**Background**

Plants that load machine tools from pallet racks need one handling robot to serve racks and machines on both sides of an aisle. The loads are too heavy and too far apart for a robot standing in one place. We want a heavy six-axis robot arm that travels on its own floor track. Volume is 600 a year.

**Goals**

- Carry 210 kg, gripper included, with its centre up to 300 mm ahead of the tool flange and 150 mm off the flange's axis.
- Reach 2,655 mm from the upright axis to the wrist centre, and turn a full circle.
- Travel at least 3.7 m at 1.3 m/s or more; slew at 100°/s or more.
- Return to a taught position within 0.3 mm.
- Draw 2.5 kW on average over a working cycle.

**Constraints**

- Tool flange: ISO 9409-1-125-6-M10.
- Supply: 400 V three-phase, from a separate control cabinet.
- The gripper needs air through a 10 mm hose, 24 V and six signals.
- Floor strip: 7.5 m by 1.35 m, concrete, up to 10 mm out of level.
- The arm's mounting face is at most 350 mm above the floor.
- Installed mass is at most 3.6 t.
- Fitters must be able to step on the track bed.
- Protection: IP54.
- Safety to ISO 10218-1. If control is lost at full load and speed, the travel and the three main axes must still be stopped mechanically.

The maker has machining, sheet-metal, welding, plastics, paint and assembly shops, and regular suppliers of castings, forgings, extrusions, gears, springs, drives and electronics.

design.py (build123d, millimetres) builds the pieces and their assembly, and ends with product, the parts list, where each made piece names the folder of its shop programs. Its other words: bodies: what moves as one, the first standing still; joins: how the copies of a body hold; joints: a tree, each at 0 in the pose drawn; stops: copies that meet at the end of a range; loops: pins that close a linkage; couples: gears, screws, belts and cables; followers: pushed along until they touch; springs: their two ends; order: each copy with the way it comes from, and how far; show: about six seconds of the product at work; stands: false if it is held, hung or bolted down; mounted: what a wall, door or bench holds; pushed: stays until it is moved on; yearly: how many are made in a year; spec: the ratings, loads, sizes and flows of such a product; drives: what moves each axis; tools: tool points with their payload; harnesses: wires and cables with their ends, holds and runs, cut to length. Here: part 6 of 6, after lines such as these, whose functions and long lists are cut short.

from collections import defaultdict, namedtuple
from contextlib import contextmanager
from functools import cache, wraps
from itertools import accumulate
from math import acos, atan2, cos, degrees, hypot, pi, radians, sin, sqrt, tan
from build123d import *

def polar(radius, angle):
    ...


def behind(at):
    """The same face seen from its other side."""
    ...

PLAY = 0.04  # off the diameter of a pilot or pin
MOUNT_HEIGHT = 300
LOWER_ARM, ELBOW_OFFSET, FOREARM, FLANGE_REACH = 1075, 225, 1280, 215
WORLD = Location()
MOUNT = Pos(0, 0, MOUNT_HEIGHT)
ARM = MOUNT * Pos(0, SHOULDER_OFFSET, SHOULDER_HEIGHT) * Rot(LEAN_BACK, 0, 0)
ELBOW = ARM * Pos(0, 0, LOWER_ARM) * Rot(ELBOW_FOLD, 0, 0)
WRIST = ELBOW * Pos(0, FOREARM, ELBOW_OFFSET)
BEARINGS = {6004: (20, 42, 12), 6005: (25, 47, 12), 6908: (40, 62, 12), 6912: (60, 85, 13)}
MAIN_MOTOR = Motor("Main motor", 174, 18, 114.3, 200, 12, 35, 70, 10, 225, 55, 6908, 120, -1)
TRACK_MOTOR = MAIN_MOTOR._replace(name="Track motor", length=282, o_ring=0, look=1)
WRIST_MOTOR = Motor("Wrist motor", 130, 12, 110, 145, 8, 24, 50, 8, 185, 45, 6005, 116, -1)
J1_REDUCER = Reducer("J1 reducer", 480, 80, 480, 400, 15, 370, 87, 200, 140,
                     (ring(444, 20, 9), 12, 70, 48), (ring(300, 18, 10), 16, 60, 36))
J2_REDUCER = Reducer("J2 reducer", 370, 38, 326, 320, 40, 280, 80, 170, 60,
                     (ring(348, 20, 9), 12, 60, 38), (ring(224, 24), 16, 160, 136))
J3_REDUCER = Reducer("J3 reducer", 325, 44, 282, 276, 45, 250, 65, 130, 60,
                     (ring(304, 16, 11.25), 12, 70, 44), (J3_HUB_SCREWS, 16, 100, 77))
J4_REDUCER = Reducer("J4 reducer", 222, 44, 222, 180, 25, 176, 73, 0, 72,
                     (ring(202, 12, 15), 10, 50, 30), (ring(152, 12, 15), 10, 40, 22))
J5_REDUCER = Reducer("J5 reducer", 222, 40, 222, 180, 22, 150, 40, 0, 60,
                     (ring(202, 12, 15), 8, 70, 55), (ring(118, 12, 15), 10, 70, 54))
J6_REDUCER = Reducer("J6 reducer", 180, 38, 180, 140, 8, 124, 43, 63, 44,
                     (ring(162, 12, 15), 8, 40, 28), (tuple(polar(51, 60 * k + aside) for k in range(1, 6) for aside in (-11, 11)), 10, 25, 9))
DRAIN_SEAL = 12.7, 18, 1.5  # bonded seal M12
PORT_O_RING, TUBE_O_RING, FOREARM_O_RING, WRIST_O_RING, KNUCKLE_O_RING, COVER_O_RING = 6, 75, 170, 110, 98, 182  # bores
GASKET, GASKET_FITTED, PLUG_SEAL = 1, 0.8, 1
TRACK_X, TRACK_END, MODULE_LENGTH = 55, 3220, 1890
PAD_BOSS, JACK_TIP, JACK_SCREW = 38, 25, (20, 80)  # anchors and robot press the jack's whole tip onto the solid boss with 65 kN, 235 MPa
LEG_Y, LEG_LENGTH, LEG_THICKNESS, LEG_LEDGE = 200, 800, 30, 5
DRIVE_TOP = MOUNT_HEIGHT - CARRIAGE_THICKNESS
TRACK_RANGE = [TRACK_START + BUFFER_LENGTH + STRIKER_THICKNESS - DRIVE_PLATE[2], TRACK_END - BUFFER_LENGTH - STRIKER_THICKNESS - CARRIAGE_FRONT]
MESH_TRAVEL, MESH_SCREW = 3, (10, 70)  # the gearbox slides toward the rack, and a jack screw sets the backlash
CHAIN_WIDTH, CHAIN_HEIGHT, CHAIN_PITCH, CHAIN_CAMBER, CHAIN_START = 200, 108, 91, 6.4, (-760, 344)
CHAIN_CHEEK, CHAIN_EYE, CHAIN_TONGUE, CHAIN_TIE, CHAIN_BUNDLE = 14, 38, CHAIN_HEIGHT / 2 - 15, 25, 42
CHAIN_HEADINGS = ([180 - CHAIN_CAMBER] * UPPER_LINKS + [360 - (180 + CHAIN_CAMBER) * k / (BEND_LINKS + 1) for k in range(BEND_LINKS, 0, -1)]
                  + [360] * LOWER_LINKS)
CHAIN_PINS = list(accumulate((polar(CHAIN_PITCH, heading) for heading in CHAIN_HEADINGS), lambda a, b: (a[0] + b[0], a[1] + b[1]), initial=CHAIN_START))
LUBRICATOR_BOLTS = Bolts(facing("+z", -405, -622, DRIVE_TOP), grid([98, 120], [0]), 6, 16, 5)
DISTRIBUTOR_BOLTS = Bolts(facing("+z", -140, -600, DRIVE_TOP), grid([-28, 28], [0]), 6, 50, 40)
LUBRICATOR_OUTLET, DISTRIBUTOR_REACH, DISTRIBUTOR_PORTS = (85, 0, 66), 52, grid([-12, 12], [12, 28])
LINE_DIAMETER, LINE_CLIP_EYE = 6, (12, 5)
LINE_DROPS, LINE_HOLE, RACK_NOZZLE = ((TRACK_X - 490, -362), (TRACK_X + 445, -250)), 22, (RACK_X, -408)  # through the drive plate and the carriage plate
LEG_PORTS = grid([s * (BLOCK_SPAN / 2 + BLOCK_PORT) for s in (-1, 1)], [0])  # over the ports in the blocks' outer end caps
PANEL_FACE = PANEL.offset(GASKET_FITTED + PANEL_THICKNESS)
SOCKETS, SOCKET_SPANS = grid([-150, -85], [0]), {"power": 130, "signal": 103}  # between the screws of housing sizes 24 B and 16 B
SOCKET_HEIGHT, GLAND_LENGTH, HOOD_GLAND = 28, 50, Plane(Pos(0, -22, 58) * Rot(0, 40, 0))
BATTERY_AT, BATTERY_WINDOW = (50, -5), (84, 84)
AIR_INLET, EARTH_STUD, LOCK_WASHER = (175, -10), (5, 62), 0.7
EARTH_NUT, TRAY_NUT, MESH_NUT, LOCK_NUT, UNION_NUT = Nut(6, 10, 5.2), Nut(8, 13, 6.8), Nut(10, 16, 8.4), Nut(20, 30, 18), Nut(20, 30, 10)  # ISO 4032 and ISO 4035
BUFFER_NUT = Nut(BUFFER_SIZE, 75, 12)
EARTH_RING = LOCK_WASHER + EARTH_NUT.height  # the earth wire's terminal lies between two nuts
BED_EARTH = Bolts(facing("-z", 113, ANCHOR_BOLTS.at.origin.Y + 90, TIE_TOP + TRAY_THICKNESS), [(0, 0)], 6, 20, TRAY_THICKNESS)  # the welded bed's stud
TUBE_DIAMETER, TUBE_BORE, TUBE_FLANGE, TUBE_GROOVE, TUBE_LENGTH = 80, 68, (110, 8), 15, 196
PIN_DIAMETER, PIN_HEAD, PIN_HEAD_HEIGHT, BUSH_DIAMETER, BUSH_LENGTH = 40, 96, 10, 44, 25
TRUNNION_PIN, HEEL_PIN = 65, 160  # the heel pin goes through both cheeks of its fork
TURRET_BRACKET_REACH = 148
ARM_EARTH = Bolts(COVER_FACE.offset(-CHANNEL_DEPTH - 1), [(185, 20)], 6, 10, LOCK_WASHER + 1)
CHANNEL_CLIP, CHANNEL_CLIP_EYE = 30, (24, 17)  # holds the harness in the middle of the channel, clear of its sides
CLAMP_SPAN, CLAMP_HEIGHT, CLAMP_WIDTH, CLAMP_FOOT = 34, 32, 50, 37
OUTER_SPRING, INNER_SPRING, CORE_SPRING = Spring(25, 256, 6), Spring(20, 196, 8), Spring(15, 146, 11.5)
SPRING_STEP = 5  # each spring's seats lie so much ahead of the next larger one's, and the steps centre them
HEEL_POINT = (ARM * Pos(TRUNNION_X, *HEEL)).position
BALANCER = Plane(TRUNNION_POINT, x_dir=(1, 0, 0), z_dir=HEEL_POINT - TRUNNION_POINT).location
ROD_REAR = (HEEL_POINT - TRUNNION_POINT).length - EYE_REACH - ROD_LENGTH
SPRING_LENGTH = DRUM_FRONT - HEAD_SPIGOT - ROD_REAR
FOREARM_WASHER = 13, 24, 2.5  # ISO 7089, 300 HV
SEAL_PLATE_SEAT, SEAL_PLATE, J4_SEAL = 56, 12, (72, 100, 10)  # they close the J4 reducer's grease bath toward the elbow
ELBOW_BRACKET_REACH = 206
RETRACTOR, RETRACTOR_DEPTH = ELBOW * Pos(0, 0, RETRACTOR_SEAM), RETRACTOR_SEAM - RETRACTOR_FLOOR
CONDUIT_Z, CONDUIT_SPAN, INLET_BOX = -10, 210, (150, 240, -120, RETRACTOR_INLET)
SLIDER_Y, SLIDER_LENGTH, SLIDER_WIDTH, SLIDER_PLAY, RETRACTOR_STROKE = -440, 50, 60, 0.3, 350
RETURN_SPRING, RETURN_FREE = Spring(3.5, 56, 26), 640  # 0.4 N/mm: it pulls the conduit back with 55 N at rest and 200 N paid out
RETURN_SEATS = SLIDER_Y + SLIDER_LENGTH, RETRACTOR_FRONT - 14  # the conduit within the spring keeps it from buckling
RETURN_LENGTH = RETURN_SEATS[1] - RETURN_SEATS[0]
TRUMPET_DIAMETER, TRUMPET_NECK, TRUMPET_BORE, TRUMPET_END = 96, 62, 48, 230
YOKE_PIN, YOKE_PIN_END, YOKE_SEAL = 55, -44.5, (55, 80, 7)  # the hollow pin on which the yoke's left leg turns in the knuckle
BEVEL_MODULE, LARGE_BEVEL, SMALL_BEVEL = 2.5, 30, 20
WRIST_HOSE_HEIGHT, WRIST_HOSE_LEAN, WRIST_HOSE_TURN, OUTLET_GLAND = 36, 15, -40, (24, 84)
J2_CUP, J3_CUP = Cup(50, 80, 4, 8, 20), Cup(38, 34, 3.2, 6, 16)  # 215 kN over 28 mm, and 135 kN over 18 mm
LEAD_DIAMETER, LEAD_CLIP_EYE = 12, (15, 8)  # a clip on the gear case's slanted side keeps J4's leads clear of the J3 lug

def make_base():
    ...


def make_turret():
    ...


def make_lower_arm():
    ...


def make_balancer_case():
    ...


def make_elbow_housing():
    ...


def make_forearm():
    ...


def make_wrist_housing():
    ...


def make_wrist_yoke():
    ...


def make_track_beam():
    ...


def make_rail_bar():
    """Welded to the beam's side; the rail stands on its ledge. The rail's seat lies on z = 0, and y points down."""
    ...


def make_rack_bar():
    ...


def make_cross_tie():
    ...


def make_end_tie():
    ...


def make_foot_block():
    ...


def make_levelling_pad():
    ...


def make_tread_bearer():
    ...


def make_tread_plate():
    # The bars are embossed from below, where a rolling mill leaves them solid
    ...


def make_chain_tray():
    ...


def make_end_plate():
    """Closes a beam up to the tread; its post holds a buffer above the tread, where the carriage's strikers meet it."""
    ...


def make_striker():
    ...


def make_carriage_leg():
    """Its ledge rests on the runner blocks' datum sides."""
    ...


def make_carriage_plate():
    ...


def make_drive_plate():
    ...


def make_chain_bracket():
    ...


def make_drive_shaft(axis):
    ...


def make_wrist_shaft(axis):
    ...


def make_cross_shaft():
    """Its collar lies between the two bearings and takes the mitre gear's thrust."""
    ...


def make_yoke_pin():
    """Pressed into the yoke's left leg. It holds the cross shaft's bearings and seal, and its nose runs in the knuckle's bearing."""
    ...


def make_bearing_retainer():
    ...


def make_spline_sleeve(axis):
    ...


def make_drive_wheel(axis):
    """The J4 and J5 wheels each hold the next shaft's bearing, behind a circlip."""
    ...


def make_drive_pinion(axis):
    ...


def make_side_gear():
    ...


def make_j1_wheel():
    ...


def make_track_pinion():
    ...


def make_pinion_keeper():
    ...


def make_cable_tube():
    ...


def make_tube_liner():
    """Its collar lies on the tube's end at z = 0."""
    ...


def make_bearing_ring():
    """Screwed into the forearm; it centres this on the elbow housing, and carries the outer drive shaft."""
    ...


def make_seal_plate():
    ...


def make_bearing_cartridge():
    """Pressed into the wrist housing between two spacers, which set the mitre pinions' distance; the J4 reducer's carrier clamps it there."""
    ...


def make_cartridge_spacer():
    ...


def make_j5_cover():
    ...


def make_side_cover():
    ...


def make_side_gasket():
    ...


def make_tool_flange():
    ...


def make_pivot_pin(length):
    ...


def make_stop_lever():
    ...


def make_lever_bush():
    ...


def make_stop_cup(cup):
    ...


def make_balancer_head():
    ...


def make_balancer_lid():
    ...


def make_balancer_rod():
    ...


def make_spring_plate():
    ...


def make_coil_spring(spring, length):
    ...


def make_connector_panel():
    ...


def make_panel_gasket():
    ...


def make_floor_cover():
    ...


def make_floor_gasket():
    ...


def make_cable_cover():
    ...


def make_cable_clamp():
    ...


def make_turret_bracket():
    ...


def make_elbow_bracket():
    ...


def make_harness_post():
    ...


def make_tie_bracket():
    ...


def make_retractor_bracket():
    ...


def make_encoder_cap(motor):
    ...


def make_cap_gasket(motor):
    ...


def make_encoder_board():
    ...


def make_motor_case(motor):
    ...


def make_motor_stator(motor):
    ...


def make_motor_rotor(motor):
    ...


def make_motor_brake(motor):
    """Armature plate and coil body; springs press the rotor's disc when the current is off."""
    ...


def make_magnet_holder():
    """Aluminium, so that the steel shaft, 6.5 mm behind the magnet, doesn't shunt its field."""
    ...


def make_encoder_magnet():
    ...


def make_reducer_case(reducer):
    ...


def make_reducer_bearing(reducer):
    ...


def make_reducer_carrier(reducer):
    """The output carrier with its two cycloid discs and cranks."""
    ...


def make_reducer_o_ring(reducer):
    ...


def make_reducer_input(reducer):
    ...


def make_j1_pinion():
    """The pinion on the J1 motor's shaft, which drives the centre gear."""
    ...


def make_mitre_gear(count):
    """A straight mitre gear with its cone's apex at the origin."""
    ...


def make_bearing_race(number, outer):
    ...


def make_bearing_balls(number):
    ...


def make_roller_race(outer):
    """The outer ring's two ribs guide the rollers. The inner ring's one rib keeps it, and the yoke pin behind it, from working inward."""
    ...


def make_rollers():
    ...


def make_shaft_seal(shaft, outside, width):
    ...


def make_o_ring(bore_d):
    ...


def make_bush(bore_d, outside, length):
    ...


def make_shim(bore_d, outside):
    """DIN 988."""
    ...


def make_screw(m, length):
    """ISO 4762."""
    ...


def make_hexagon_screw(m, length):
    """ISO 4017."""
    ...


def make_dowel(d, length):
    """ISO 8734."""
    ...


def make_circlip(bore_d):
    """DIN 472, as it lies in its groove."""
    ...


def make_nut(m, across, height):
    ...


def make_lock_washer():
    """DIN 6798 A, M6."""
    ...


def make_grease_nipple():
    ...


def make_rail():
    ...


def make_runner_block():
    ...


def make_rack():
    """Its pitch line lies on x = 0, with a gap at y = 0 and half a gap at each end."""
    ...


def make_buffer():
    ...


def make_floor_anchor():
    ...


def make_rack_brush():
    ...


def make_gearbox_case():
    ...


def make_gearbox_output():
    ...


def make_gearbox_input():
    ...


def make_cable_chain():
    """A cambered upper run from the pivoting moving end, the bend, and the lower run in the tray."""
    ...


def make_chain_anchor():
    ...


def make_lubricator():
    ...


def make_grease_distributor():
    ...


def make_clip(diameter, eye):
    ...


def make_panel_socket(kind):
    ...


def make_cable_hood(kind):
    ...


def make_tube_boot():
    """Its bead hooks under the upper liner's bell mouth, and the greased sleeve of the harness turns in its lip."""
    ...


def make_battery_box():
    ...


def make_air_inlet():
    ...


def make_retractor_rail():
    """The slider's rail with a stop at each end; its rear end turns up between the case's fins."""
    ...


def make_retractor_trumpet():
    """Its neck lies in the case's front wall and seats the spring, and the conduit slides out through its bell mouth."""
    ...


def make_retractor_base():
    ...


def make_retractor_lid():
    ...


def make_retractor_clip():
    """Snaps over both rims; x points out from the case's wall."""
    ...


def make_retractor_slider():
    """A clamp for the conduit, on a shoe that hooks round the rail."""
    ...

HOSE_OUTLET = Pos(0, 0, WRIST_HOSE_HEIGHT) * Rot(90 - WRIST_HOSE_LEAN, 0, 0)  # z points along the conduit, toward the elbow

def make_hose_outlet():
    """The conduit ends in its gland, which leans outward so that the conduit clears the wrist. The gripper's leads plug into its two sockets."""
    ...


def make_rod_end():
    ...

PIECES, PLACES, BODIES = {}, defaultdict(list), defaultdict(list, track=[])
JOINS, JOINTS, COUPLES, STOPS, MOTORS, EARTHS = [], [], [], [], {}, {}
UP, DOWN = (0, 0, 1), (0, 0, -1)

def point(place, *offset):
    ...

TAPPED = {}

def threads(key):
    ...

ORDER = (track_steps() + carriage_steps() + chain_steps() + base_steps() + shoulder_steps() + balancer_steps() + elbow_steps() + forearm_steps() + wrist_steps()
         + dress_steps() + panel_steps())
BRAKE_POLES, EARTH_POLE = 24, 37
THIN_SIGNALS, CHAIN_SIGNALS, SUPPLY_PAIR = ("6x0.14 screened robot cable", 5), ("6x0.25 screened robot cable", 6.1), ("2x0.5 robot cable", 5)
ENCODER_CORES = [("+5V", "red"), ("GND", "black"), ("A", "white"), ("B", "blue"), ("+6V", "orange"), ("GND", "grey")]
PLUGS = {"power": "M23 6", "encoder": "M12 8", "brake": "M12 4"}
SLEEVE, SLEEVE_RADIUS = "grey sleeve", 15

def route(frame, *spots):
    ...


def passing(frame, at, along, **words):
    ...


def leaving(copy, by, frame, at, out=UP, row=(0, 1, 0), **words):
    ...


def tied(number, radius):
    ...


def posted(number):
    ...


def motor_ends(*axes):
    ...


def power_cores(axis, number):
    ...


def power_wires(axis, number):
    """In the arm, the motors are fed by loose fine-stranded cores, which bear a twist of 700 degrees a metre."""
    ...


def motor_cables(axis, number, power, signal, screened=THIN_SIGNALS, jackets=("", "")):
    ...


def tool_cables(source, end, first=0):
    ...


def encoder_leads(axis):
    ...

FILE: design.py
def arm_harness():
    """From the base's connectors through the J1 tube, up the lower arm in its sleeve, and under the forearm to the wrist motors."""
    axes, panel = ("J1", "J2", "J3", "J4", "J5", "J6"), MOUNT * PANEL_FACE.location
    # Glue-lined shrink tube makes each motor's four cores one round, tight jacket for its plug's gland
    fan = lambda hold, axis, lengths, *spots: [{"via": [hold, length, *spots, f"{axis} {kind}"], **({"cover": "shrink"} if kind == "power" else {})}
                                               for kind, length in zip(PLUGS, lengths)]
    return {
        "name": "Arm", "after": "Hose outlet-1",
        "ends": {**{name: leaving(socket, "lead", panel, (*spot, -12), DOWN, pitch=1)
                    for name, socket, spot in zip(("power", "signal"), ("Panel socket-1", "Signal socket-1"), SOCKETS)},
                 "battery": leaving("Battery box-1", "lead", panel, (*BATTERY_AT, -68), DOWN, pitch=4),
                 "air in": leaving("Air inlet-1", "fitting", panel, (*AIR_INLET, -24), DOWN),
                 "air out": leaving("Retractor base-1", "fitting", ELBOW, (196, -70, 442), (0, 1, 0), (1, 0, 0)),
                 **motor_ends(*axes),
                 "arm earth": leaving(EARTHS["arm"], "ring M6", ARM * ARM_EARTH.at.location, (*ARM_EARTH.spots[0], LOCK_WASHER), (1, 0, 0), UP),
                 "tool out": leaving("Retractor base-1", "M12 8", ELBOW, (168, -70, 442), (0, 1, 0), (1, 0, 0))},
        "holds": {"base": posted(1), "top": posted(2), "floor": tied(1, 16), "rear": tied(2, 9), "ear": tied(3, 9), "front": tied(4, 9), "gear case": tied(5, 15),
                  "turret": passing(PLACES["Turret bracket"][0], (TURRET_BRACKET_REACH + 1 + SLEEVE_RADIUS, 0, -45), (0, -0.5, 1), tie="Turret bracket-1"),
                  "lower": passing(PLACES["Cable clamp"][0], (0, 0, CLAMP_HEIGHT - 2 - SLEEVE_RADIUS), (0, -1, 0), by="Cable clamp-1"),
                  "channel": passing(PLACES["Channel clip"][0], (0, *CHANNEL_CLIP_EYE), (-1, 0, 0), by="Channel clip-1"),
                  "upper": passing(PLACES["Cable clamp"][1], (0, 0, CLAMP_HEIGHT - 2 - SLEEVE_RADIUS), (0, -1, 0), by="Cable clamp-2"),
                  "J4": passing(PLACES["Lead clip"][0], (0, *LEAD_CLIP_EYE), (1, 0, 0), by="Lead clip-1"),
                  "elbow": passing(PLACES["Elbow bracket"][0], (ELBOW_BRACKET_REACH + 1 + SLEEVE_RADIUS, 0, 70), DOWN, tie="Elbow bracket-1")},
        "runs": [{"via": ["power", 560, *route(MOUNT, (-100, -320, 100), (-35, -110, 34), (-8, -25, 52)), "base"], "cover": "ties"},
                 {"via": ["signal", 550, *route(MOUNT, (-45, -320, 100), (5, -110, 34), (3, -25, 52)), "base"], "cover": "ties"},
                 {"via": ["battery", 230, *route(MOUNT, (10, -370, 90)), "signal"], "cover": "tape"},
                 ["air in", 575, *route(MOUNT, (160, -300, 90), (55, -95, 34), (14, -20, 52)), "base"],
                 {"via": ["base", 510, *route(MOUNT, (0, 0, 250), (0, 0, 470)), "top"], "cover": "sleeve"},
                 {"via": ["top", 555, *route(MOUNT, (0, 30, 680), (-45, 68, 700), (-88, 84, 620), (-115, 100, 500), (-158, 170, 448)), "floor"], "cover": "sleeve"},
                 {"via": ["top", 535, *route(MOUNT, (32, -35, 675), (40, -80, 610), (15, -90, 510), (-55, -180, 452)), "rear"], "cover": "sleeve"},
                 {"via": ["top", 490, *route(MOUNT, (48, 45, 680), (85, 112, 620), (108, 150, 480)), "front"], "cover": "sleeve"},
                 {"via": ["rear", 535, *route(MOUNT, (-85, -345, 470), (-10, -340, 560), (35, -325, 650), (80, -270, 625)), "ear"], "cover": "sleeve"},
                 *fan("ear", "J1", (270, 260, 310), *route(MOUNT, (120, -160, 470))), *fan("front", "J2", (215, 250, 245), *route(MOUNT, (112, 300, 490))),
                 {"via": ["floor", 240, *route(MOUNT, (-225, 335, 440)), "turret"], "cover": SLEEVE},
                 {"via": ["turret", 620, *route(MOUNT, (-420, 385, 560), (-410, 450, 680), (-360, 400, 810)), "lower"], "cover": SLEEVE},
                 {"via": ["lower", 396, *route(ARM, (-340, 170, 320), (-306, 141, 467)), "channel", 305, *route(ARM, (-303, 99, 683), (-312, 78, 790)), "upper"], "cover": SLEEVE},
                 ["lower", 220, *route(ARM, (-332, 150, 300), (-312, 148, 340)), "arm earth"],
                 {"via": ["upper", 750, *route(ARM, (-345, 160, 965)), *route(ELBOW, (-430, 290, 150), (-380, 385, 235)), "elbow"], "cover": SLEEVE},
                 {"via": ["elbow", 610, *route(ELBOW, (-125, 382, 180), (-50, 365, 105), (90, 320, 90), (160, 230, 120)), "gear case"], "cover": "sleeve"},
                 {"via": ["elbow", 350, *route(ELBOW, (-140, 372, 200), (-118, 290, 168), (-115, 200, 162)), "J4"], "cover": "sleeve"},
                 *fan("J4", "J4", (175, 188, 220), *route(ELBOW, (-118, 70, 178), (-104, 32, 196))),
                 *fan("gear case", "J3", (575, 615, 605), *route(ELBOW, (235, 60, 115), (230, 125, 20), (120, 100, -90), (90, 30, -112))),
                 *fan("gear case", "J5", (260, 245, 280), *route(ELBOW, (180, 45, 210))), *fan("gear case", "J6", (145, 180, 185)),
                 ["gear case", 450, *route(ELBOW, (215, 30, 200), (205, 20, 380)), "air out"],
                 {"via": ["gear case", 430, *route(ELBOW, (228, 45, 200), (200, 50, 380)), "tool out"], "cover": "shrink"}],
        "cables": [*(cable for k, axis in enumerate(axes) for cable in motor_cables(axis, k, "power", "signal")), *tool_cables("signal", "tool out", 6 * len(axes)),
                   {"kind": "black PU hose", "d": 10, "from": "air in", "to": "air out"}],
        "wires": [[net, f"battery.{2 * k + pin - 4}", f"signal.{6 * k + pin}", f"AWG22 {colour}", 0.1]
                  for k in range(len(axes)) for pin, (net, colour) in enumerate(ENCODER_CORES[4:], 5)]
        + [wire for k, axis in enumerate(axes) for wire in power_wires(axis, k)] + [["PE", f"power.{EARTH_POLE}", "arm earth.1", "6 mm2 flex 600 V green-yellow"]]}


def track_harness():
    """From the controller's side through the chain to the base and the track motor."""
    panel = MOUNT * PANEL_FACE.location
    moving, fixed = (Pos(TRACK_X, y + CHAIN_TIE, z - CHAIN_TONGUE + CHAIN_BUNDLE / 2) for y, z in (CHAIN_PINS[0], CHAIN_PINS[-1]))
    hoods = {name: leaving(f"{socket}-1", "heavy-duty", PLACES[hood][0] * HOOD_GLAND.location, (0, 0, GLAND_LENGTH), drawn=f"{hood}-1", amps=amps, keyed="by insert and coding pin")
             for name, socket, hood, amps in (("power", "Panel socket", "Cable hood", 40), ("signal", "Signal socket", "Signal hood", 10))}
    return {
        "name": "Track",
        "ends": {**hoods, **motor_ends("track"), "air": leaving("Air inlet-1", "fitting", panel, (*AIR_INLET, 24)),
                 "earth": leaving(EARTHS["base"], "ring M6", panel, (*EARTH_STUD, EARTH_RING), (-1, 0, 0), UP),
                 "cabinet": {"by": "open", "at": point(fixed, 0, 60, 0), "out": [0, -1, 0]}},  # they go on along the tray
        "holds": {"motor": passing(WORLD, (-440, -640, 600), (0.1, 0, -1)),
                  "moving end": passing(moving, (0, 0, 0), (0, -1, 0), tie="Cable chain-1"),
                  "fixed end": passing(fixed, (0, 0, 0), (0, -1, 0), tie="Chain anchor-1")},
        "runs": [["track power", 490, [-405, -630, 945], [-470, -650, 860], "motor"], ["track encoder", 420, [-425, -620, 915], [-460, -630, 800], "motor"],
                 ["track brake", 200, [-385, -625, 690], "motor"], {"via": ["motor", 705, [-410, -650, 460], [-320, -660, 398], [-90, -660, 375], [30, -680, 350], "moving end"], "cover": "ties"},
                 ["power", 260, [0, -670, 380], "moving end"], ["signal", 212, [35, -660, 385], "moving end"],
                 ["air", 332, [150, -600, 420], "moving end"], ["earth", 382, [-25, -505, 480], [40, -640, 430], "moving end"],
                 {"via": ["moving end", CHAIN_PITCH * len(CHAIN_HEADINGS) + 2 * CHAIN_TIE, "fixed end"], "chain": True}, ["fixed end", 61, "cabinet"]],
        "cables": [{"kind": "orange 4x6 screened robot cable", "d": 13.9, "from": "cabinet", "to": "track power", "cores": power_cores("track", 0)},
                   *motor_cables("track", 0, "cabinet", "cabinet", CHAIN_SIGNALS, ("green ", "orange ")),
                   {"kind": "robot connection cable, power and brakes", "d": 24, "from": "cabinet", "to": "power", "amps": 20},
                   {"kind": "robot connection cable, encoders and tool", "d": 15, "from": "cabinet", "to": "signal", "amps": 1},
                   {"kind": "black PU hose", "d": 10, "from": "cabinet", "to": "air"}],
        "wires": [["PE", "cabinet.20", "earth.1", "6 mm2 green-yellow"]]}


def bed_earth():
    """From the stud in the tray, which is welded to every tie; it goes on along the tray to the cabinet."""
    stud_face = Pos(TRACK_X, 0, 0) * behind(BED_EARTH.at).location
    return {"name": "Bed earth",
            "ends": {"stud": leaving(EARTHS["bed"], "ring M6", stud_face, (0, 0, EARTH_RING), (0, 1, 0), UP), "cabinet": {"by": "open", "at": point(stud_face, 0, 150, 4), "out": [0, -1, 0]}},
            "runs": [["stud", 140, "cabinet"]], "wires": [["PE", "cabinet.1", "stud.1", "6 mm2 green-yellow"]]}


def tool_hose():
    """Air and signals: from the retractor's inlet box round its bay to the slider, through spring and trumpet, and over the forearm to the outlet on the wrist."""
    r, outlet = CONDUIT_SPAN / 2, PLACES["Hose outlet"][0] * HOSE_OUTLET
    bend = [(r + x, SLIDER_Y - 10 + y, CONDUIT_Z) for x, y in (polar(r, -angle) for angle in range(0, 180, 45))]
    return {"name": "Tool hose", "after": "Hose outlet-1",
            "ends": {"inlet": leaving("Retractor base-1", "lead", RETRACTOR, (CONDUIT_SPAN, INLET_BOX[2], CONDUIT_Z), (0, -1, 0), (1, 0, 0), pitch=1),
                     "outlet": leaving("Hose outlet-1", "spring", outlet, (0, 0, OUTLET_GLAND[0]), pitch=1, fitted_in_place=True)},
            "holds": {"slider": passing(PLACES["Retractor slider"][0], (0, SLIDER_LENGTH / 2, CONDUIT_Z), (0, 1, 0), by="Retractor slider-1"),
                      "gland": passing(outlet, (0, 0, OUTLET_GLAND[1] - 10), DOWN, by="Hose outlet-1")},
            "runs": [{"via": ["inlet", 692, *route(RETRACTOR, *bend), "slider",
                              1735, *route(RETRACTOR, (0, 0, CONDUIT_Z), (0, TRUMPET_END, CONDUIT_Z)), *route(WRIST, (10, -750, 235), (80, -450, 230), (200, -150, 125)), "gland", 50, "outlet"], "cover": "conduit 26"}],
            "cables": [{"kind": "black PU hose", "d": 10, "from": "inlet", "to": "outlet"}, *tool_cables("inlet", "outlet")]}


def grease_lines():
    """From the lubricator to the distributor, and on to the rack and, through the legs, to the four runner blocks."""
    port = lambda side, k: leaving("Grease distributor-1", "fitting", DISTRIBUTOR_BOLTS.at.location, (side * DISTRIBUTOR_REACH, *DISTRIBUTOR_PORTS[k]), (side, 0, 0))
    block = lambda leg, k: leaving(f"Carriage leg-{leg}", "fitting", PLACES["Carriage leg"][leg - 1], (*LEG_PORTS[k], LEG_THICKNESS))
    drop = lambda k, aside: [[LINE_DROPS[k][0], LINE_DROPS[k][1] + aside, (DRIVE_TOP, MOUNT_HEIGHT)[k] + z] for z in (5, -35)]

    def line(name, start, end, *via):
        holds = {hold: passing(PLACES["Line clip"][int(hold[-1]) - 1], (0, *LINE_CLIP_EYE), (1, 0, 0), by=hold) for hold in via if isinstance(hold, str)}
        return {"name": f"Grease line, {name}", "after": "Grease distributor-1", "ends": {"in": start, "out": end}, "holds": holds, "runs": [["in", *via, "out"]],
                "cables": [{"kind": "black PA hose", "d": LINE_DIAMETER, "from": "in", "to": "out"}]}

    return [line("feed", leaving("Lubricator-1", "fitting", LUBRICATOR_BOLTS.at.location, LUBRICATOR_OUTLET, (1, 0, 0)), port(-1, 1), 138),
            line("rack", port(-1, 3), leaving("Drive plate-1", "fitting", WORLD, (*RACK_NOZZLE, DRIVE_TOP)), 330, [-275, -520, 315], [-325, -415, 340]),
            line("left rear", port(-1, 0), block(1, 1), 720, [-280, -540, 276], [-320, -385, 280], [-400, -367, 305], *drop(0, -5), [-470, -270, 160]),
            line("left front", port(-1, 2), block(1, 0), 790, [-260, -530, 276], [-305, -370, 280], [-400, -357, 305], *drop(0, 5), [-432, -270, 200],
                 "Line clip-2", 482, "Line clip-1", 205, [-470, 540, 170]),
            line("right rear", port(1, 2), block(2, 0), 398, [60, -560, 283], [170, -562, 308], "Line clip-6", 685, [440, -520, 305], [500, -390, 315], [500, -300, 345], *drop(1, -5), [570, -230, 170]),
            line("right front", port(1, 3), block(2, 1), 402, [60, -535, 295], [170, -533, 308], "Line clip-5", 700, [425, -500, 305], [485, -390, 320], [497, -295, 355], *drop(1, 5), [545, -190, 205],
                 "Line clip-3", 482, "Line clip-4", 205, [580, 540, 170])]


HARNESSES = [*(encoder_leads(axis) for axis in MOTORS), arm_harness(), track_harness(), bed_earth(), tool_hose(), *grease_lines()]


def placed(part, name):
    return [Compound.cast(part.wrapped.Moved(place.wrapped)) for place in PLACES[name]]


if __name__ == "__main__":
    assembly = Compound(children=[
        *placed(make_rack_bar(), "Rack bar"),  # Rack bar
        *placed(make_cross_tie(), "Cross tie"),  # Cross tie
        *placed(make_end_tie(), "End tie"),  # End tie
        *placed(make_rail_bar(), "Rail bar"),  # Rail bar
        *placed(make_floor_anchor(), "Floor anchor"),  # Floor anchor
        *placed(make_foot_block(), "Foot block"),  # Foot block
        *placed(make_track_beam(), "Track beam"),  # Track beam
        *placed(make_tread_bearer(), "Tread bearer"),  # Tread bearer
        *placed(make_end_plate(), "End plate"),  # End plate
        *placed(make_chain_tray(), "Chain tray"),  # Chain tray
        *placed(make_hexagon_screw(*JACK_SCREW), "Levelling screw"),  # Levelling screw
        *placed(make_levelling_pad(), "Levelling pad"),  # Levelling pad
        *placed(make_nut(*LOCK_NUT), "Lock nut"),  # Lock nut
        *placed(make_rail(), "Rail"),  # Rail
        *placed(make_screw(12, 35), "Screw M12x35"),  # Screw M12x35
        *placed(make_carriage_leg(), "Carriage leg"),  # Carriage leg
        *placed(make_runner_block(), "Runner block"),  # Runner block
        *placed(make_screw(12, 45), "Screw M12x45"),  # Screw M12x45
        *placed(make_clip(LINE_DIAMETER, LINE_CLIP_EYE), "Line clip"),  # Line clip
        *placed(make_clip(CHANNEL_CLIP, CHANNEL_CLIP_EYE), "Channel clip"),  # Channel clip
        *placed(make_clip(LEAD_DIAMETER, LEAD_CLIP_EYE), "Lead clip"),  # Lead clip
        *placed(make_screw(6, 10), "Screw M6x10"),  # Screw M6x10
        *placed(make_rack(), "Rack"),  # Rack
        *placed(make_screw(8, 30), "Screw M8x30"),  # Screw M8x30
        *placed(make_tread_plate(), "Tread plate"),  # Tread plate
        *placed(make_screw(5, 10), "Screw M5x10"),  # Screw M5x10
        *placed(make_buffer(), "Buffer"),  # Buffer
        *placed(make_nut(*BUFFER_NUT), "Buffer nut"),  # Buffer nut
        *placed(make_carriage_plate(), "Carriage plate"),  # Carriage plate
        *placed(make_drive_plate(), "Drive plate"),  # Drive plate
        *placed(make_o_ring(PORT_O_RING), "O ring 6x3"),  # O ring 6x3
        *placed(make_rack_brush(), "Rack brush"),  # Rack brush
        *placed(make_striker(), "Striker"),  # Striker
        *placed(make_hexagon_screw(*MESH_SCREW), "Mesh screw"),  # Mesh screw
        *placed(make_nut(*MESH_NUT), "Mesh nut"),  # Mesh nut
        *placed(make_dowel(20, 40), "Dowel 20x40"),  # Dowel 20x40
        *placed(make_screw(16, 35), "Screw M16x35"),  # Screw M16x35
        *placed(make_screw(12, 40), "Screw M12x40"),  # Screw M12x40
        *placed(make_gearbox_case(), "Gearbox case"),  # Gearbox case
        *placed(make_gearbox_output(), "Gearbox output"),  # Gearbox output
        *placed(make_gearbox_input(), "Gearbox input"),  # Gearbox input
        *placed(make_track_pinion(), "Track pinion"),  # Track pinion
        *placed(make_pinion_keeper(), "Pinion keeper"),  # Pinion keeper
        *placed(make_screw(10, 25), "Screw M10x25"),  # Screw M10x25
        *placed(make_screw(10, 35), "Screw M10x35"),  # Screw M10x35
        *placed(make_motor_case(TRACK_MOTOR), "Track motor case"),  # Track motor case
        *placed(make_motor_stator(TRACK_MOTOR), "Track motor stator"),  # Track motor stator
        *placed(make_motor_rotor(TRACK_MOTOR), "Track motor rotor"),  # Track motor rotor
        *placed(make_motor_brake(TRACK_MOTOR), "Track motor brake"),  # Track motor brake
        *placed(make_bearing_race(TRACK_MOTOR.bearing, True), "Track motor bearing outer ring"),  # Track motor bearing outer ring
        *placed(make_bearing_balls(TRACK_MOTOR.bearing), "Track motor bearing balls"),  # Track motor bearing balls
        *placed(make_bearing_race(TRACK_MOTOR.bearing, False), "Track motor bearing inner ring"),  # Track motor bearing inner ring
        *placed(make_shaft_seal(*BEARINGS[TRACK_MOTOR.bearing][:2], 7), "Track motor seal"),  # Track motor seal
        *placed(make_magnet_holder(), "Magnet holder"),  # Magnet holder
        *placed(make_encoder_magnet(), "Encoder magnet"),  # Encoder magnet
        *placed(make_encoder_board(), "Encoder board"),  # Encoder board
        *placed(make_cap_gasket(MAIN_MOTOR), "Large cap gasket"),  # Large cap gasket
        *placed(make_encoder_cap(MAIN_MOTOR), "Large encoder cap"),  # Large encoder cap
        *placed(make_screw(3, 6), "Screw M3x6"),  # Screw M3x6
        *placed(make_screw(4, 25), "Screw M4x25"),  # Screw M4x25
        *placed(make_lubricator(), "Lubricator"),  # Lubricator
        *placed(make_screw(6, 16), "Screw M6x16"),  # Screw M6x16
        *placed(make_grease_distributor(), "Grease distributor"),  # Grease distributor
        *placed(make_screw(6, 50), "Screw M6x50"),  # Screw M6x50
        *placed(make_chain_bracket(), "Chain bracket"),  # Chain bracket
        *placed(make_cable_chain(), "Cable chain"),  # Cable chain
        *placed(make_chain_anchor(), "Chain anchor"),  # Chain anchor
        *placed(make_nut(*TRAY_NUT), "Tray nut"),  # Tray nut
        *placed(make_screw(8, 20), "Screw M8x20"),  # Screw M8x20
        *placed(make_turret(), "Turret"),  # Turret
        *placed(make_shaft_seal(TUBE_DIAMETER, 100, 10), "Tube seal"),  # Tube seal
        *placed(make_reducer_case(J1_REDUCER), "J1 reducer case"),  # J1 reducer case
        *placed(make_reducer_carrier(J1_REDUCER), "J1 reducer carrier"),  # J1 reducer carrier
        *placed(make_reducer_input(J1_REDUCER), "J1 reducer input gear"),  # J1 reducer input gear
        *placed(make_reducer_bearing(J1_REDUCER), "J1 reducer main bearing"),  # J1 reducer main bearing
        *placed(make_reducer_o_ring(J1_REDUCER), "J1 reducer O ring"),  # J1 reducer O ring
        *placed(make_j1_wheel(), "J1 wheel"),  # J1 wheel
        *placed(make_cable_tube(), "Cable tube"),  # Cable tube
        *placed(make_screw(12, 70), "Screw M12x70"),  # Screw M12x70
        *placed(make_o_ring(TUBE_O_RING), "O ring 75x3"),  # O ring 75x3
        *placed(make_base(), "Base"),  # Base
        *placed(make_tube_liner(), "Tube liner"),  # Tube liner
        *placed(make_tube_boot(), "Tube boot"),  # Tube boot
        *placed(make_harness_post(), "Harness post"),  # Harness post
        *placed(make_floor_gasket(), "Floor gasket"),  # Floor gasket
        *placed(make_floor_cover(), "Floor cover"),  # Floor cover
        *placed(make_bush(*DRAIN_SEAL), "Drain seal"),  # Drain seal
        *placed(make_stop_cup(J2_CUP), "J2 stop cup"),  # J2 stop cup
        *placed(make_stop_cup(J3_CUP), "J3 stop cup"),  # J3 stop cup
        *placed(make_screw(12, 110), "Screw M12x110"),  # Screw M12x110
        *placed(make_stop_lever(), "Stop lever"),  # Stop lever
        *placed(make_lever_bush(), "Lever bush"),  # Lever bush
        *placed(make_screw(16, 60), "Screw M16x60"),  # Screw M16x60
        *placed(make_tie_bracket(), "Tie bracket"),  # Tie bracket
        *placed(make_screw(8, 12), "Screw M8x12"),  # Screw M8x12
        *placed(make_screw(20, 70), "Screw M20x70"),  # Screw M20x70
        *placed(make_motor_case(MAIN_MOTOR), "Main motor case"),  # Main motor case
        *placed(make_motor_stator(MAIN_MOTOR), "Main motor stator"),  # Main motor stator
        *placed(make_motor_rotor(MAIN_MOTOR), "Main motor rotor"),  # Main motor rotor
        *placed(make_motor_brake(MAIN_MOTOR), "Main motor brake"),  # Main motor brake
        *placed(make_bearing_race(MAIN_MOTOR.bearing, True), "Main motor bearing outer ring"),  # Main motor bearing outer ring
        *placed(make_bearing_balls(MAIN_MOTOR.bearing), "Main motor bearing balls"),  # Main motor bearing balls
        *placed(make_bearing_race(MAIN_MOTOR.bearing, False), "Main motor bearing inner ring"),  # Main motor bearing inner ring
        *placed(make_shaft_seal(*BEARINGS[MAIN_MOTOR.bearing][:2], 7), "Main motor seal"),  # Main motor seal
        *placed(make_j1_pinion(), "J1 pinion"),  # J1 pinion
        *placed(make_o_ring(MAIN_MOTOR.o_ring), "O ring 120x3"),  # O ring 120x3
        *placed(make_grease_nipple(), "Grease nipple"),  # Grease nipple
        *placed(make_bush(6.7, 11, PLUG_SEAL), "Plug seal"),  # Plug seal
        *placed(make_screw(6, 8), "Screw M6x8"),  # Screw M6x8
        *placed(make_reducer_case(J2_REDUCER), "J2 reducer case"),  # J2 reducer case
        *placed(make_reducer_carrier(J2_REDUCER), "J2 reducer carrier"),  # J2 reducer carrier
        *placed(make_reducer_input(J2_REDUCER), "J2 reducer input gear"),  # J2 reducer input gear
        *placed(make_reducer_bearing(J2_REDUCER), "J2 reducer main bearing"),  # J2 reducer main bearing
        *placed(make_reducer_o_ring(J2_REDUCER), "J2 reducer O ring"),  # J2 reducer O ring
        *placed(make_screw(12, 60), "Screw M12x60"),  # Screw M12x60
        *placed(make_lower_arm(), "Lower arm"),  # Lower arm
        *placed(make_screw(16, 160), "Screw M16x160"),  # Screw M16x160
        *placed(make_balancer_case(), "Balancer case"),  # Balancer case
        *placed(make_balancer_head(), "Balancer head"),  # Balancer head
        *placed(make_bush(PIN_DIAMETER, BUSH_DIAMETER, BUSH_LENGTH), "Plain bush"),  # Plain bush
        *placed(make_balancer_rod(), "Balancer rod"),  # Balancer rod
        *placed(make_spring_plate(), "Spring plate"),  # Spring plate
        *placed(make_screw(20, 60), "Screw M20x60"),  # Screw M20x60
        *placed(make_coil_spring(OUTER_SPRING, SPRING_LENGTH), "Outer spring"),  # Outer spring
        *placed(make_coil_spring(INNER_SPRING, SPRING_LENGTH), "Inner spring"),  # Inner spring
        *placed(make_coil_spring(CORE_SPRING, SPRING_LENGTH), "Core spring"),  # Core spring
        *placed(make_screw(8, 35), "Screw M8x35"),  # Screw M8x35
        *placed(make_rod_end(), "Rod end"),  # Rod end
        *placed(make_balancer_lid(), "Balancer lid"),  # Balancer lid
        *placed(make_screw(6, 12), "Screw M6x12"),  # Screw M6x12
        *placed(make_pivot_pin(TRUNNION_PIN), "Trunnion pin"),  # Trunnion pin
        *placed(make_pivot_pin(HEEL_PIN), "Heel pin"),  # Heel pin
        *placed(make_reducer_case(J3_REDUCER), "J3 reducer case"),  # J3 reducer case

        *placed(make_reducer_carrier(J3_REDUCER), "J3 reducer carrier"),  # J3 reducer carrier
        *placed(make_reducer_input(J3_REDUCER), "J3 reducer input gear"),  # J3 reducer input gear
        *placed(make_reducer_bearing(J3_REDUCER), "J3 reducer main bearing"),  # J3 reducer main bearing
        *placed(make_reducer_o_ring(J3_REDUCER), "J3 reducer O ring"),  # J3 reducer O ring
        *placed(make_elbow_housing(), "Elbow housing"),  # Elbow housing
        *placed(make_screw(16, 100), "Screw M16x100"),  # Screw M16x100
        *placed(make_screw(12, 12), "Screw M12x12"),  # Screw M12x12
        *placed(make_forearm(), "Forearm"),  # Forearm
        *placed(make_bearing_ring(), "Bearing ring"),  # Bearing ring
        *placed(make_screw(6, 30), "Screw M6x30"),  # Screw M6x30
        *placed(make_circlip(85), "Circlip 85"),  # Circlip 85
        *placed(make_circlip(62), "Circlip 62"),  # Circlip 62
        *placed(make_circlip(42), "Circlip 42"),  # Circlip 42
        *placed(make_seal_plate(), "Seal plate"),  # Seal plate
        *placed(make_shaft_seal(*J4_SEAL), "J4 seal"),  # J4 seal
        *placed(make_dowel(8, 20), "Dowel 8x20"),  # Dowel 8x20
        *placed(make_bush(*FOREARM_WASHER), "Washer M12"),  # Washer M12
        *placed(make_screw(12, 50), "Screw M12x50"),  # Screw M12x50
        *placed(make_reducer_case(J4_REDUCER), "J4 reducer case"),  # J4 reducer case
        *placed(make_reducer_carrier(J4_REDUCER), "J4 reducer carrier"),  # J4 reducer carrier
        *placed(make_reducer_input(J4_REDUCER), "J4 reducer input gear"),  # J4 reducer input gear
        *placed(make_reducer_bearing(J4_REDUCER), "J4 reducer main bearing"),  # J4 reducer main bearing
        *placed(make_reducer_o_ring(J4_REDUCER), "J4 reducer O ring"),  # J4 reducer O ring
        *placed(make_screw(10, 50), "Screw M10x50"),  # Screw M10x50
        *placed(make_drive_shaft("J4"), "J4 drive shaft"),  # J4 drive shaft
        *placed(make_drive_wheel("J4"), "J4 wheel"),  # J4 wheel
        *placed(make_bearing_race(6912, True), "Bearing 6912 outer ring"),  # Bearing 6912 outer ring
        *placed(make_bearing_balls(6912), "Bearing 6912 balls"),  # Bearing 6912 balls
        *placed(make_bearing_race(6912, False), "Bearing 6912 inner ring"),  # Bearing 6912 inner ring
        *placed(make_drive_shaft("J5"), "J5 drive shaft"),  # J5 drive shaft
        *placed(make_drive_wheel("J5"), "J5 wheel"),  # J5 wheel
        *placed(make_bearing_race(6908, True), "Bearing 6908 outer ring"),  # Bearing 6908 outer ring
        *placed(make_bearing_balls(6908), "Bearing 6908 balls"),  # Bearing 6908 balls
        *placed(make_bearing_race(6908, False), "Bearing 6908 inner ring"),  # Bearing 6908 inner ring
        *placed(make_spline_sleeve("J5"), "J5 spline sleeve"),  # J5 spline sleeve
        *placed(make_drive_shaft("J6"), "J6 drive shaft"),  # J6 drive shaft
        *placed(make_drive_wheel("J6"), "J6 wheel"),  # J6 wheel
        *placed(make_bearing_race(6004, True), "Bearing 6004 outer ring"),  # Bearing 6004 outer ring
        *placed(make_bearing_balls(6004), "Bearing 6004 balls"),  # Bearing 6004 balls
        *placed(make_bearing_race(6004, False), "Bearing 6004 inner ring"),  # Bearing 6004 inner ring
        *placed(make_spline_sleeve("J6"), "J6 spline sleeve"),  # J6 spline sleeve
        *placed(make_o_ring(FOREARM_O_RING), "O ring 170x3"),  # O ring 170x3
        *placed(make_motor_case(WRIST_MOTOR), "Wrist motor case"),  # Wrist motor case
        *placed(make_motor_stator(WRIST_MOTOR), "Wrist motor stator"),  # Wrist motor stator
        *placed(make_motor_rotor(WRIST_MOTOR), "Wrist motor rotor"),  # Wrist motor rotor
        *placed(make_motor_brake(WRIST_MOTOR), "Wrist motor brake"),  # Wrist motor brake
        *placed(make_bearing_race(WRIST_MOTOR.bearing, True), "Wrist motor bearing outer ring"),  # Wrist motor bearing outer ring
        *placed(make_bearing_balls(WRIST_MOTOR.bearing), "Wrist motor bearing balls"),  # Wrist motor bearing balls
        *placed(make_bearing_race(WRIST_MOTOR.bearing, False), "Wrist motor bearing inner ring"),  # Wrist motor bearing inner ring
        *placed(make_shaft_seal(*BEARINGS[WRIST_MOTOR.bearing][:2], 7), "Wrist motor seal"),  # Wrist motor seal
        *placed(make_cap_gasket(WRIST_MOTOR), "Small cap gasket"),  # Small cap gasket
        *placed(make_encoder_cap(WRIST_MOTOR), "Small encoder cap"),  # Small encoder cap
        *placed(make_drive_pinion("J6"), "J6 pinion"),  # J6 pinion
        *placed(make_o_ring(WRIST_MOTOR.o_ring), "O ring 116x3"),  # O ring 116x3
        *placed(make_screw(8, 25), "Screw M8x25"),  # Screw M8x25
        *placed(make_drive_pinion("J5"), "J5 pinion"),  # J5 pinion
        *placed(make_drive_pinion("J4"), "J4 pinion"),  # J4 pinion
        *placed(make_wrist_housing(), "Wrist housing"),  # Wrist housing
        *placed(make_wrist_yoke(), "Wrist yoke"),  # Wrist yoke
        *placed(make_shaft_seal(20, 35, 7), "Cross shaft seal"),  # Cross shaft seal
        *placed(make_yoke_pin(), "Yoke pin"),  # Yoke pin
        *placed(make_shaft_seal(*YOKE_SEAL), "Yoke seal"),  # Yoke seal
        *placed(make_roller_race(True), "Bearing NJ1010 outer ring"),  # Bearing NJ1010 outer ring
        *placed(make_rollers(), "Bearing NJ1010 rollers"),  # Bearing NJ1010 rollers
        *placed(make_roller_race(False), "Bearing NJ1010 inner ring"),  # Bearing NJ1010 inner ring
        *placed(make_o_ring(WRIST_O_RING), "O ring 110x3"),  # O ring 110x3
        *placed(make_o_ring(KNUCKLE_O_RING), "O ring 98x3"),  # O ring 98x3
        *placed(make_mitre_gear(SMALL_BEVEL), "Small mitre gear"),  # Small mitre gear
        *placed(make_cross_shaft(), "Cross shaft"),  # Cross shaft
        *placed(make_side_gear(), "Side gear"),  # Side gear
        *placed(make_bearing_retainer(), "Bearing retainer"),  # Bearing retainer
        *placed(make_bearing_cartridge(), "Bearing cartridge"),  # Bearing cartridge
        *placed(make_cartridge_spacer(), "Cartridge spacer"),  # Cartridge spacer
        *placed(make_shim(20, 28), "Shim 20x28"),  # Shim 20x28
        *placed(make_shim(30, 42), "Shim 30x42"),  # Shim 30x42
        *placed(make_shim(40, 50), "Shim 40x50"),  # Shim 40x50
        *placed(make_wrist_shaft("J5"), "J5 wrist shaft"),  # J5 wrist shaft
        *placed(make_wrist_shaft("J6"), "J6 wrist shaft"),  # J6 wrist shaft
        *placed(make_mitre_gear(LARGE_BEVEL), "Large mitre gear"),  # Large mitre gear
        *placed(make_bush(20 + PLAY, 26, 12), "Needle bearing"),  # Needle bearing
        *placed(make_reducer_case(J5_REDUCER), "J5 reducer case"),  # J5 reducer case
        *placed(make_reducer_carrier(J5_REDUCER), "J5 reducer carrier"),  # J5 reducer carrier
        *placed(make_reducer_input(J5_REDUCER), "J5 reducer input gear"),  # J5 reducer input gear
        *placed(make_reducer_bearing(J5_REDUCER), "J5 reducer main bearing"),  # J5 reducer main bearing
        *placed(make_reducer_o_ring(J5_REDUCER), "J5 reducer O ring"),  # J5 reducer O ring
        *placed(make_reducer_case(J6_REDUCER), "J6 reducer case"),  # J6 reducer case
        *placed(make_reducer_carrier(J6_REDUCER), "J6 reducer carrier"),  # J6 reducer carrier
        *placed(make_reducer_input(J6_REDUCER), "J6 reducer input gear"),  # J6 reducer input gear
        *placed(make_reducer_bearing(J6_REDUCER), "J6 reducer main bearing"),  # J6 reducer main bearing
        *placed(make_reducer_o_ring(J6_REDUCER), "J6 reducer O ring"),  # J6 reducer O ring
        *placed(make_j5_cover(), "J5 cover"),  # J5 cover
        *placed(make_o_ring(COVER_O_RING), "O ring 182x3"),  # O ring 182x3
        *placed(make_screw(10, 70), "Screw M10x70"),  # Screw M10x70
        *placed(make_screw(8, 70), "Screw M8x70"),  # Screw M8x70
        *placed(make_screw(8, 40), "Screw M8x40"),  # Screw M8x40
        *placed(make_tool_flange(), "Tool flange"),  # Tool flange
        *placed(make_side_gasket(), "Side gasket"),  # Side gasket
        *placed(make_side_cover(), "Side cover"),  # Side cover
        *placed(make_screw(10, 40), "Screw M10x40"),  # Screw M10x40
        *placed(make_turret_bracket(), "Turret bracket"),  # Turret bracket
        *placed(make_screw(8, 16), "Screw M8x16"),  # Screw M8x16
        *placed(make_elbow_bracket(), "Elbow bracket"),  # Elbow bracket
        *placed(make_retractor_base(), "Retractor base"),  # Retractor base
        *placed(make_retractor_lid(), "Retractor lid"),  # Retractor lid
        *placed(make_retractor_trumpet(), "Retractor trumpet"),  # Retractor trumpet
        *placed(make_retractor_rail(), "Retractor rail"),  # Retractor rail
        *placed(make_retractor_slider(), "Retractor slider"),  # Retractor slider
        *placed(make_coil_spring(RETURN_SPRING, RETURN_LENGTH), "Retractor spring"),  # Retractor spring
        *placed(make_retractor_clip(), "Retractor clip"),  # Retractor clip
        *placed(make_hose_outlet(), "Hose outlet"),  # Hose outlet
        *placed(make_retractor_bracket(), "Retractor bracket"),  # Retractor bracket
        *placed(make_cable_clamp(), "Cable clamp"),  # Cable clamp
        *placed(make_cable_cover(), "Cable cover"),  # Cable cover
        *placed(make_panel_socket("power"), "Panel socket"),  # Panel socket
        *placed(make_cable_hood("power"), "Cable hood"),  # Cable hood
        *placed(make_panel_socket("signal"), "Signal socket"),  # Signal socket
        *placed(make_cable_hood("signal"), "Signal hood"),  # Signal hood
        *placed(make_panel_gasket(), "Panel gasket"),  # Panel gasket
        *placed(make_connector_panel(), "Connector panel"),  # Connector panel
        *placed(make_screw(4, 10), "Screw M4x10"),  # Screw M4x10
        *placed(make_battery_box(), "Battery box"),  # Battery box
        *placed(make_air_inlet(), "Air inlet"),  # Air inlet
        *placed(make_nut(*UNION_NUT), "Union nut"),  # Union nut
        *placed(make_screw(6, 20), "Screw M6x20"),  # Screw M6x20
        *placed(make_lock_washer(), "Lock washer"),  # Lock washer
        *placed(make_nut(*EARTH_NUT), "Earth nut"),  # Earth nut
    ])

# (joint, rated and peak N m or N, degrees or mm a second): motor torque x ratio x efficiency, or what the gearing bears if that is less
RATINGS = [("track", 9000, 12500, 1500), ("J1", 4400, 12000, 120), ("J2", 5300, 15000, 105), ("J3", 4900, 12000, 110),
           ("J4", 1360, 3400, 140), ("J5", 1360, 3400, 140), ("J6", 735, 1900, 220)]

product = {
    "name": "Six-axis robot, 210 kg, on a floor track",
    "yearly": 600,
    "pieces": {name: {**words, **({"threads": threads(TAPPED[name])} if name in TAPPED else {})} for name, words in PIECES.items()},
    "bodies": dict(BODIES),
    "joins": JOINS,
    "joints": JOINTS,
    "couples": COUPLES,
    "loops": [{"between": ["rod", "lower arm"], "at": list(HEEL_POINT), "axis": [1, 0, 0]}],
    # The controller stops the carriage short of the buffers; each pair takes 5 kJ.
    # An overrun at 1.5 m/s brings 3.9 kJ: 2.2 in 1,970 kg, 1 in rotor and gearbox, and 0.7 from the drive if it still pushes
    "stops": [{"joint": "track", "at": TRACK_RANGE[0], "between": ["Striker-2", "Buffer-2"]},
              {"joint": "track", "at": TRACK_RANGE[1], "between": ["Striker-1", "Buffer-1"]}, *STOPS],
    "followers": [{"joint": "J1 stop", "between": ["Stop lever-1", "Turret-1"], "pushed": True}],
    "springs": [{"copy": name, "from": ["rod", point(BALANCER, 0, 0, seat)], "to": ["balancer", point(BALANCER, 0, 0, seat + SPRING_LENGTH)]}
                for k, name in enumerate(("Outer spring-1", "Inner spring-1", "Core spring-1")) for seat in [ROD_REAR + k * SPRING_STEP]]
    + [{"copy": "Retractor spring-1", "from": ["hose slider", point(RETRACTOR, 0, RETURN_SEATS[0], CONDUIT_Z)], "to": ["forearm", point(RETRACTOR, 0, RETURN_SEATS[1], CONDUIT_Z)]}],
    "drives": [{"joint": joint, "by": MOTORS[joint]["by"], "rated": rated, "peak": peak, "speed": speed, "brake": True,
                **({"with": {"J5": "J4", "J6": "J5"}[joint]} if joint in ("J5", "J6") else {})} for joint, rated, peak, speed in RATINGS],
    "tools": [{"on": "Tool flange-1", "at": point(WRIST, 0, FLANGE_REACH, 0), "payload_kg": 210}],
    "harnesses": HARNESSES,
    "order": ORDER,
    "show": [
        {"move": {"track": 900, "J1": 75, "J2": 45, "J3": 45, "J5": 20, "retractor": 20}, "seconds": 1.5},
        {"move": {"J2": 76, "J3": 50, "J5": 25, "J6": 90}, "seconds": 1},
        {"move": {"track": 300, "J1": -20, "J2": 35, "J3": 65, "J4": 90, "J5": -60, "J6": 0, "retractor": 110}, "seconds": 1.3},
        {"move": {"J1": -80, "J2": 72, "J3": 45, "J4": 0, "J5": -70, "J6": -120, "retractor": 80}, "seconds": 1.2},
        {"move": {"track": 0, "J1": 0, "J2": 0, "J3": 0, "J5": 0, "J6": 0, "retractor": 0}, "seconds": 1.3}],
    "stands": False,  # it is bolted down, and works inside a fenced cell
    "mounted": [f"{name}-{k + 1}" for name in ("Floor anchor", "Levelling pad") for k in range(len(PLACES[name]))],
    "spec": {"grams": 1090000 + 1800000,
             "volts": 400, "watts": 2500,  # the mean over a working cycle
             "ip": 54, "mates": [["Tool flange-1", "PCD 125"]]},
}
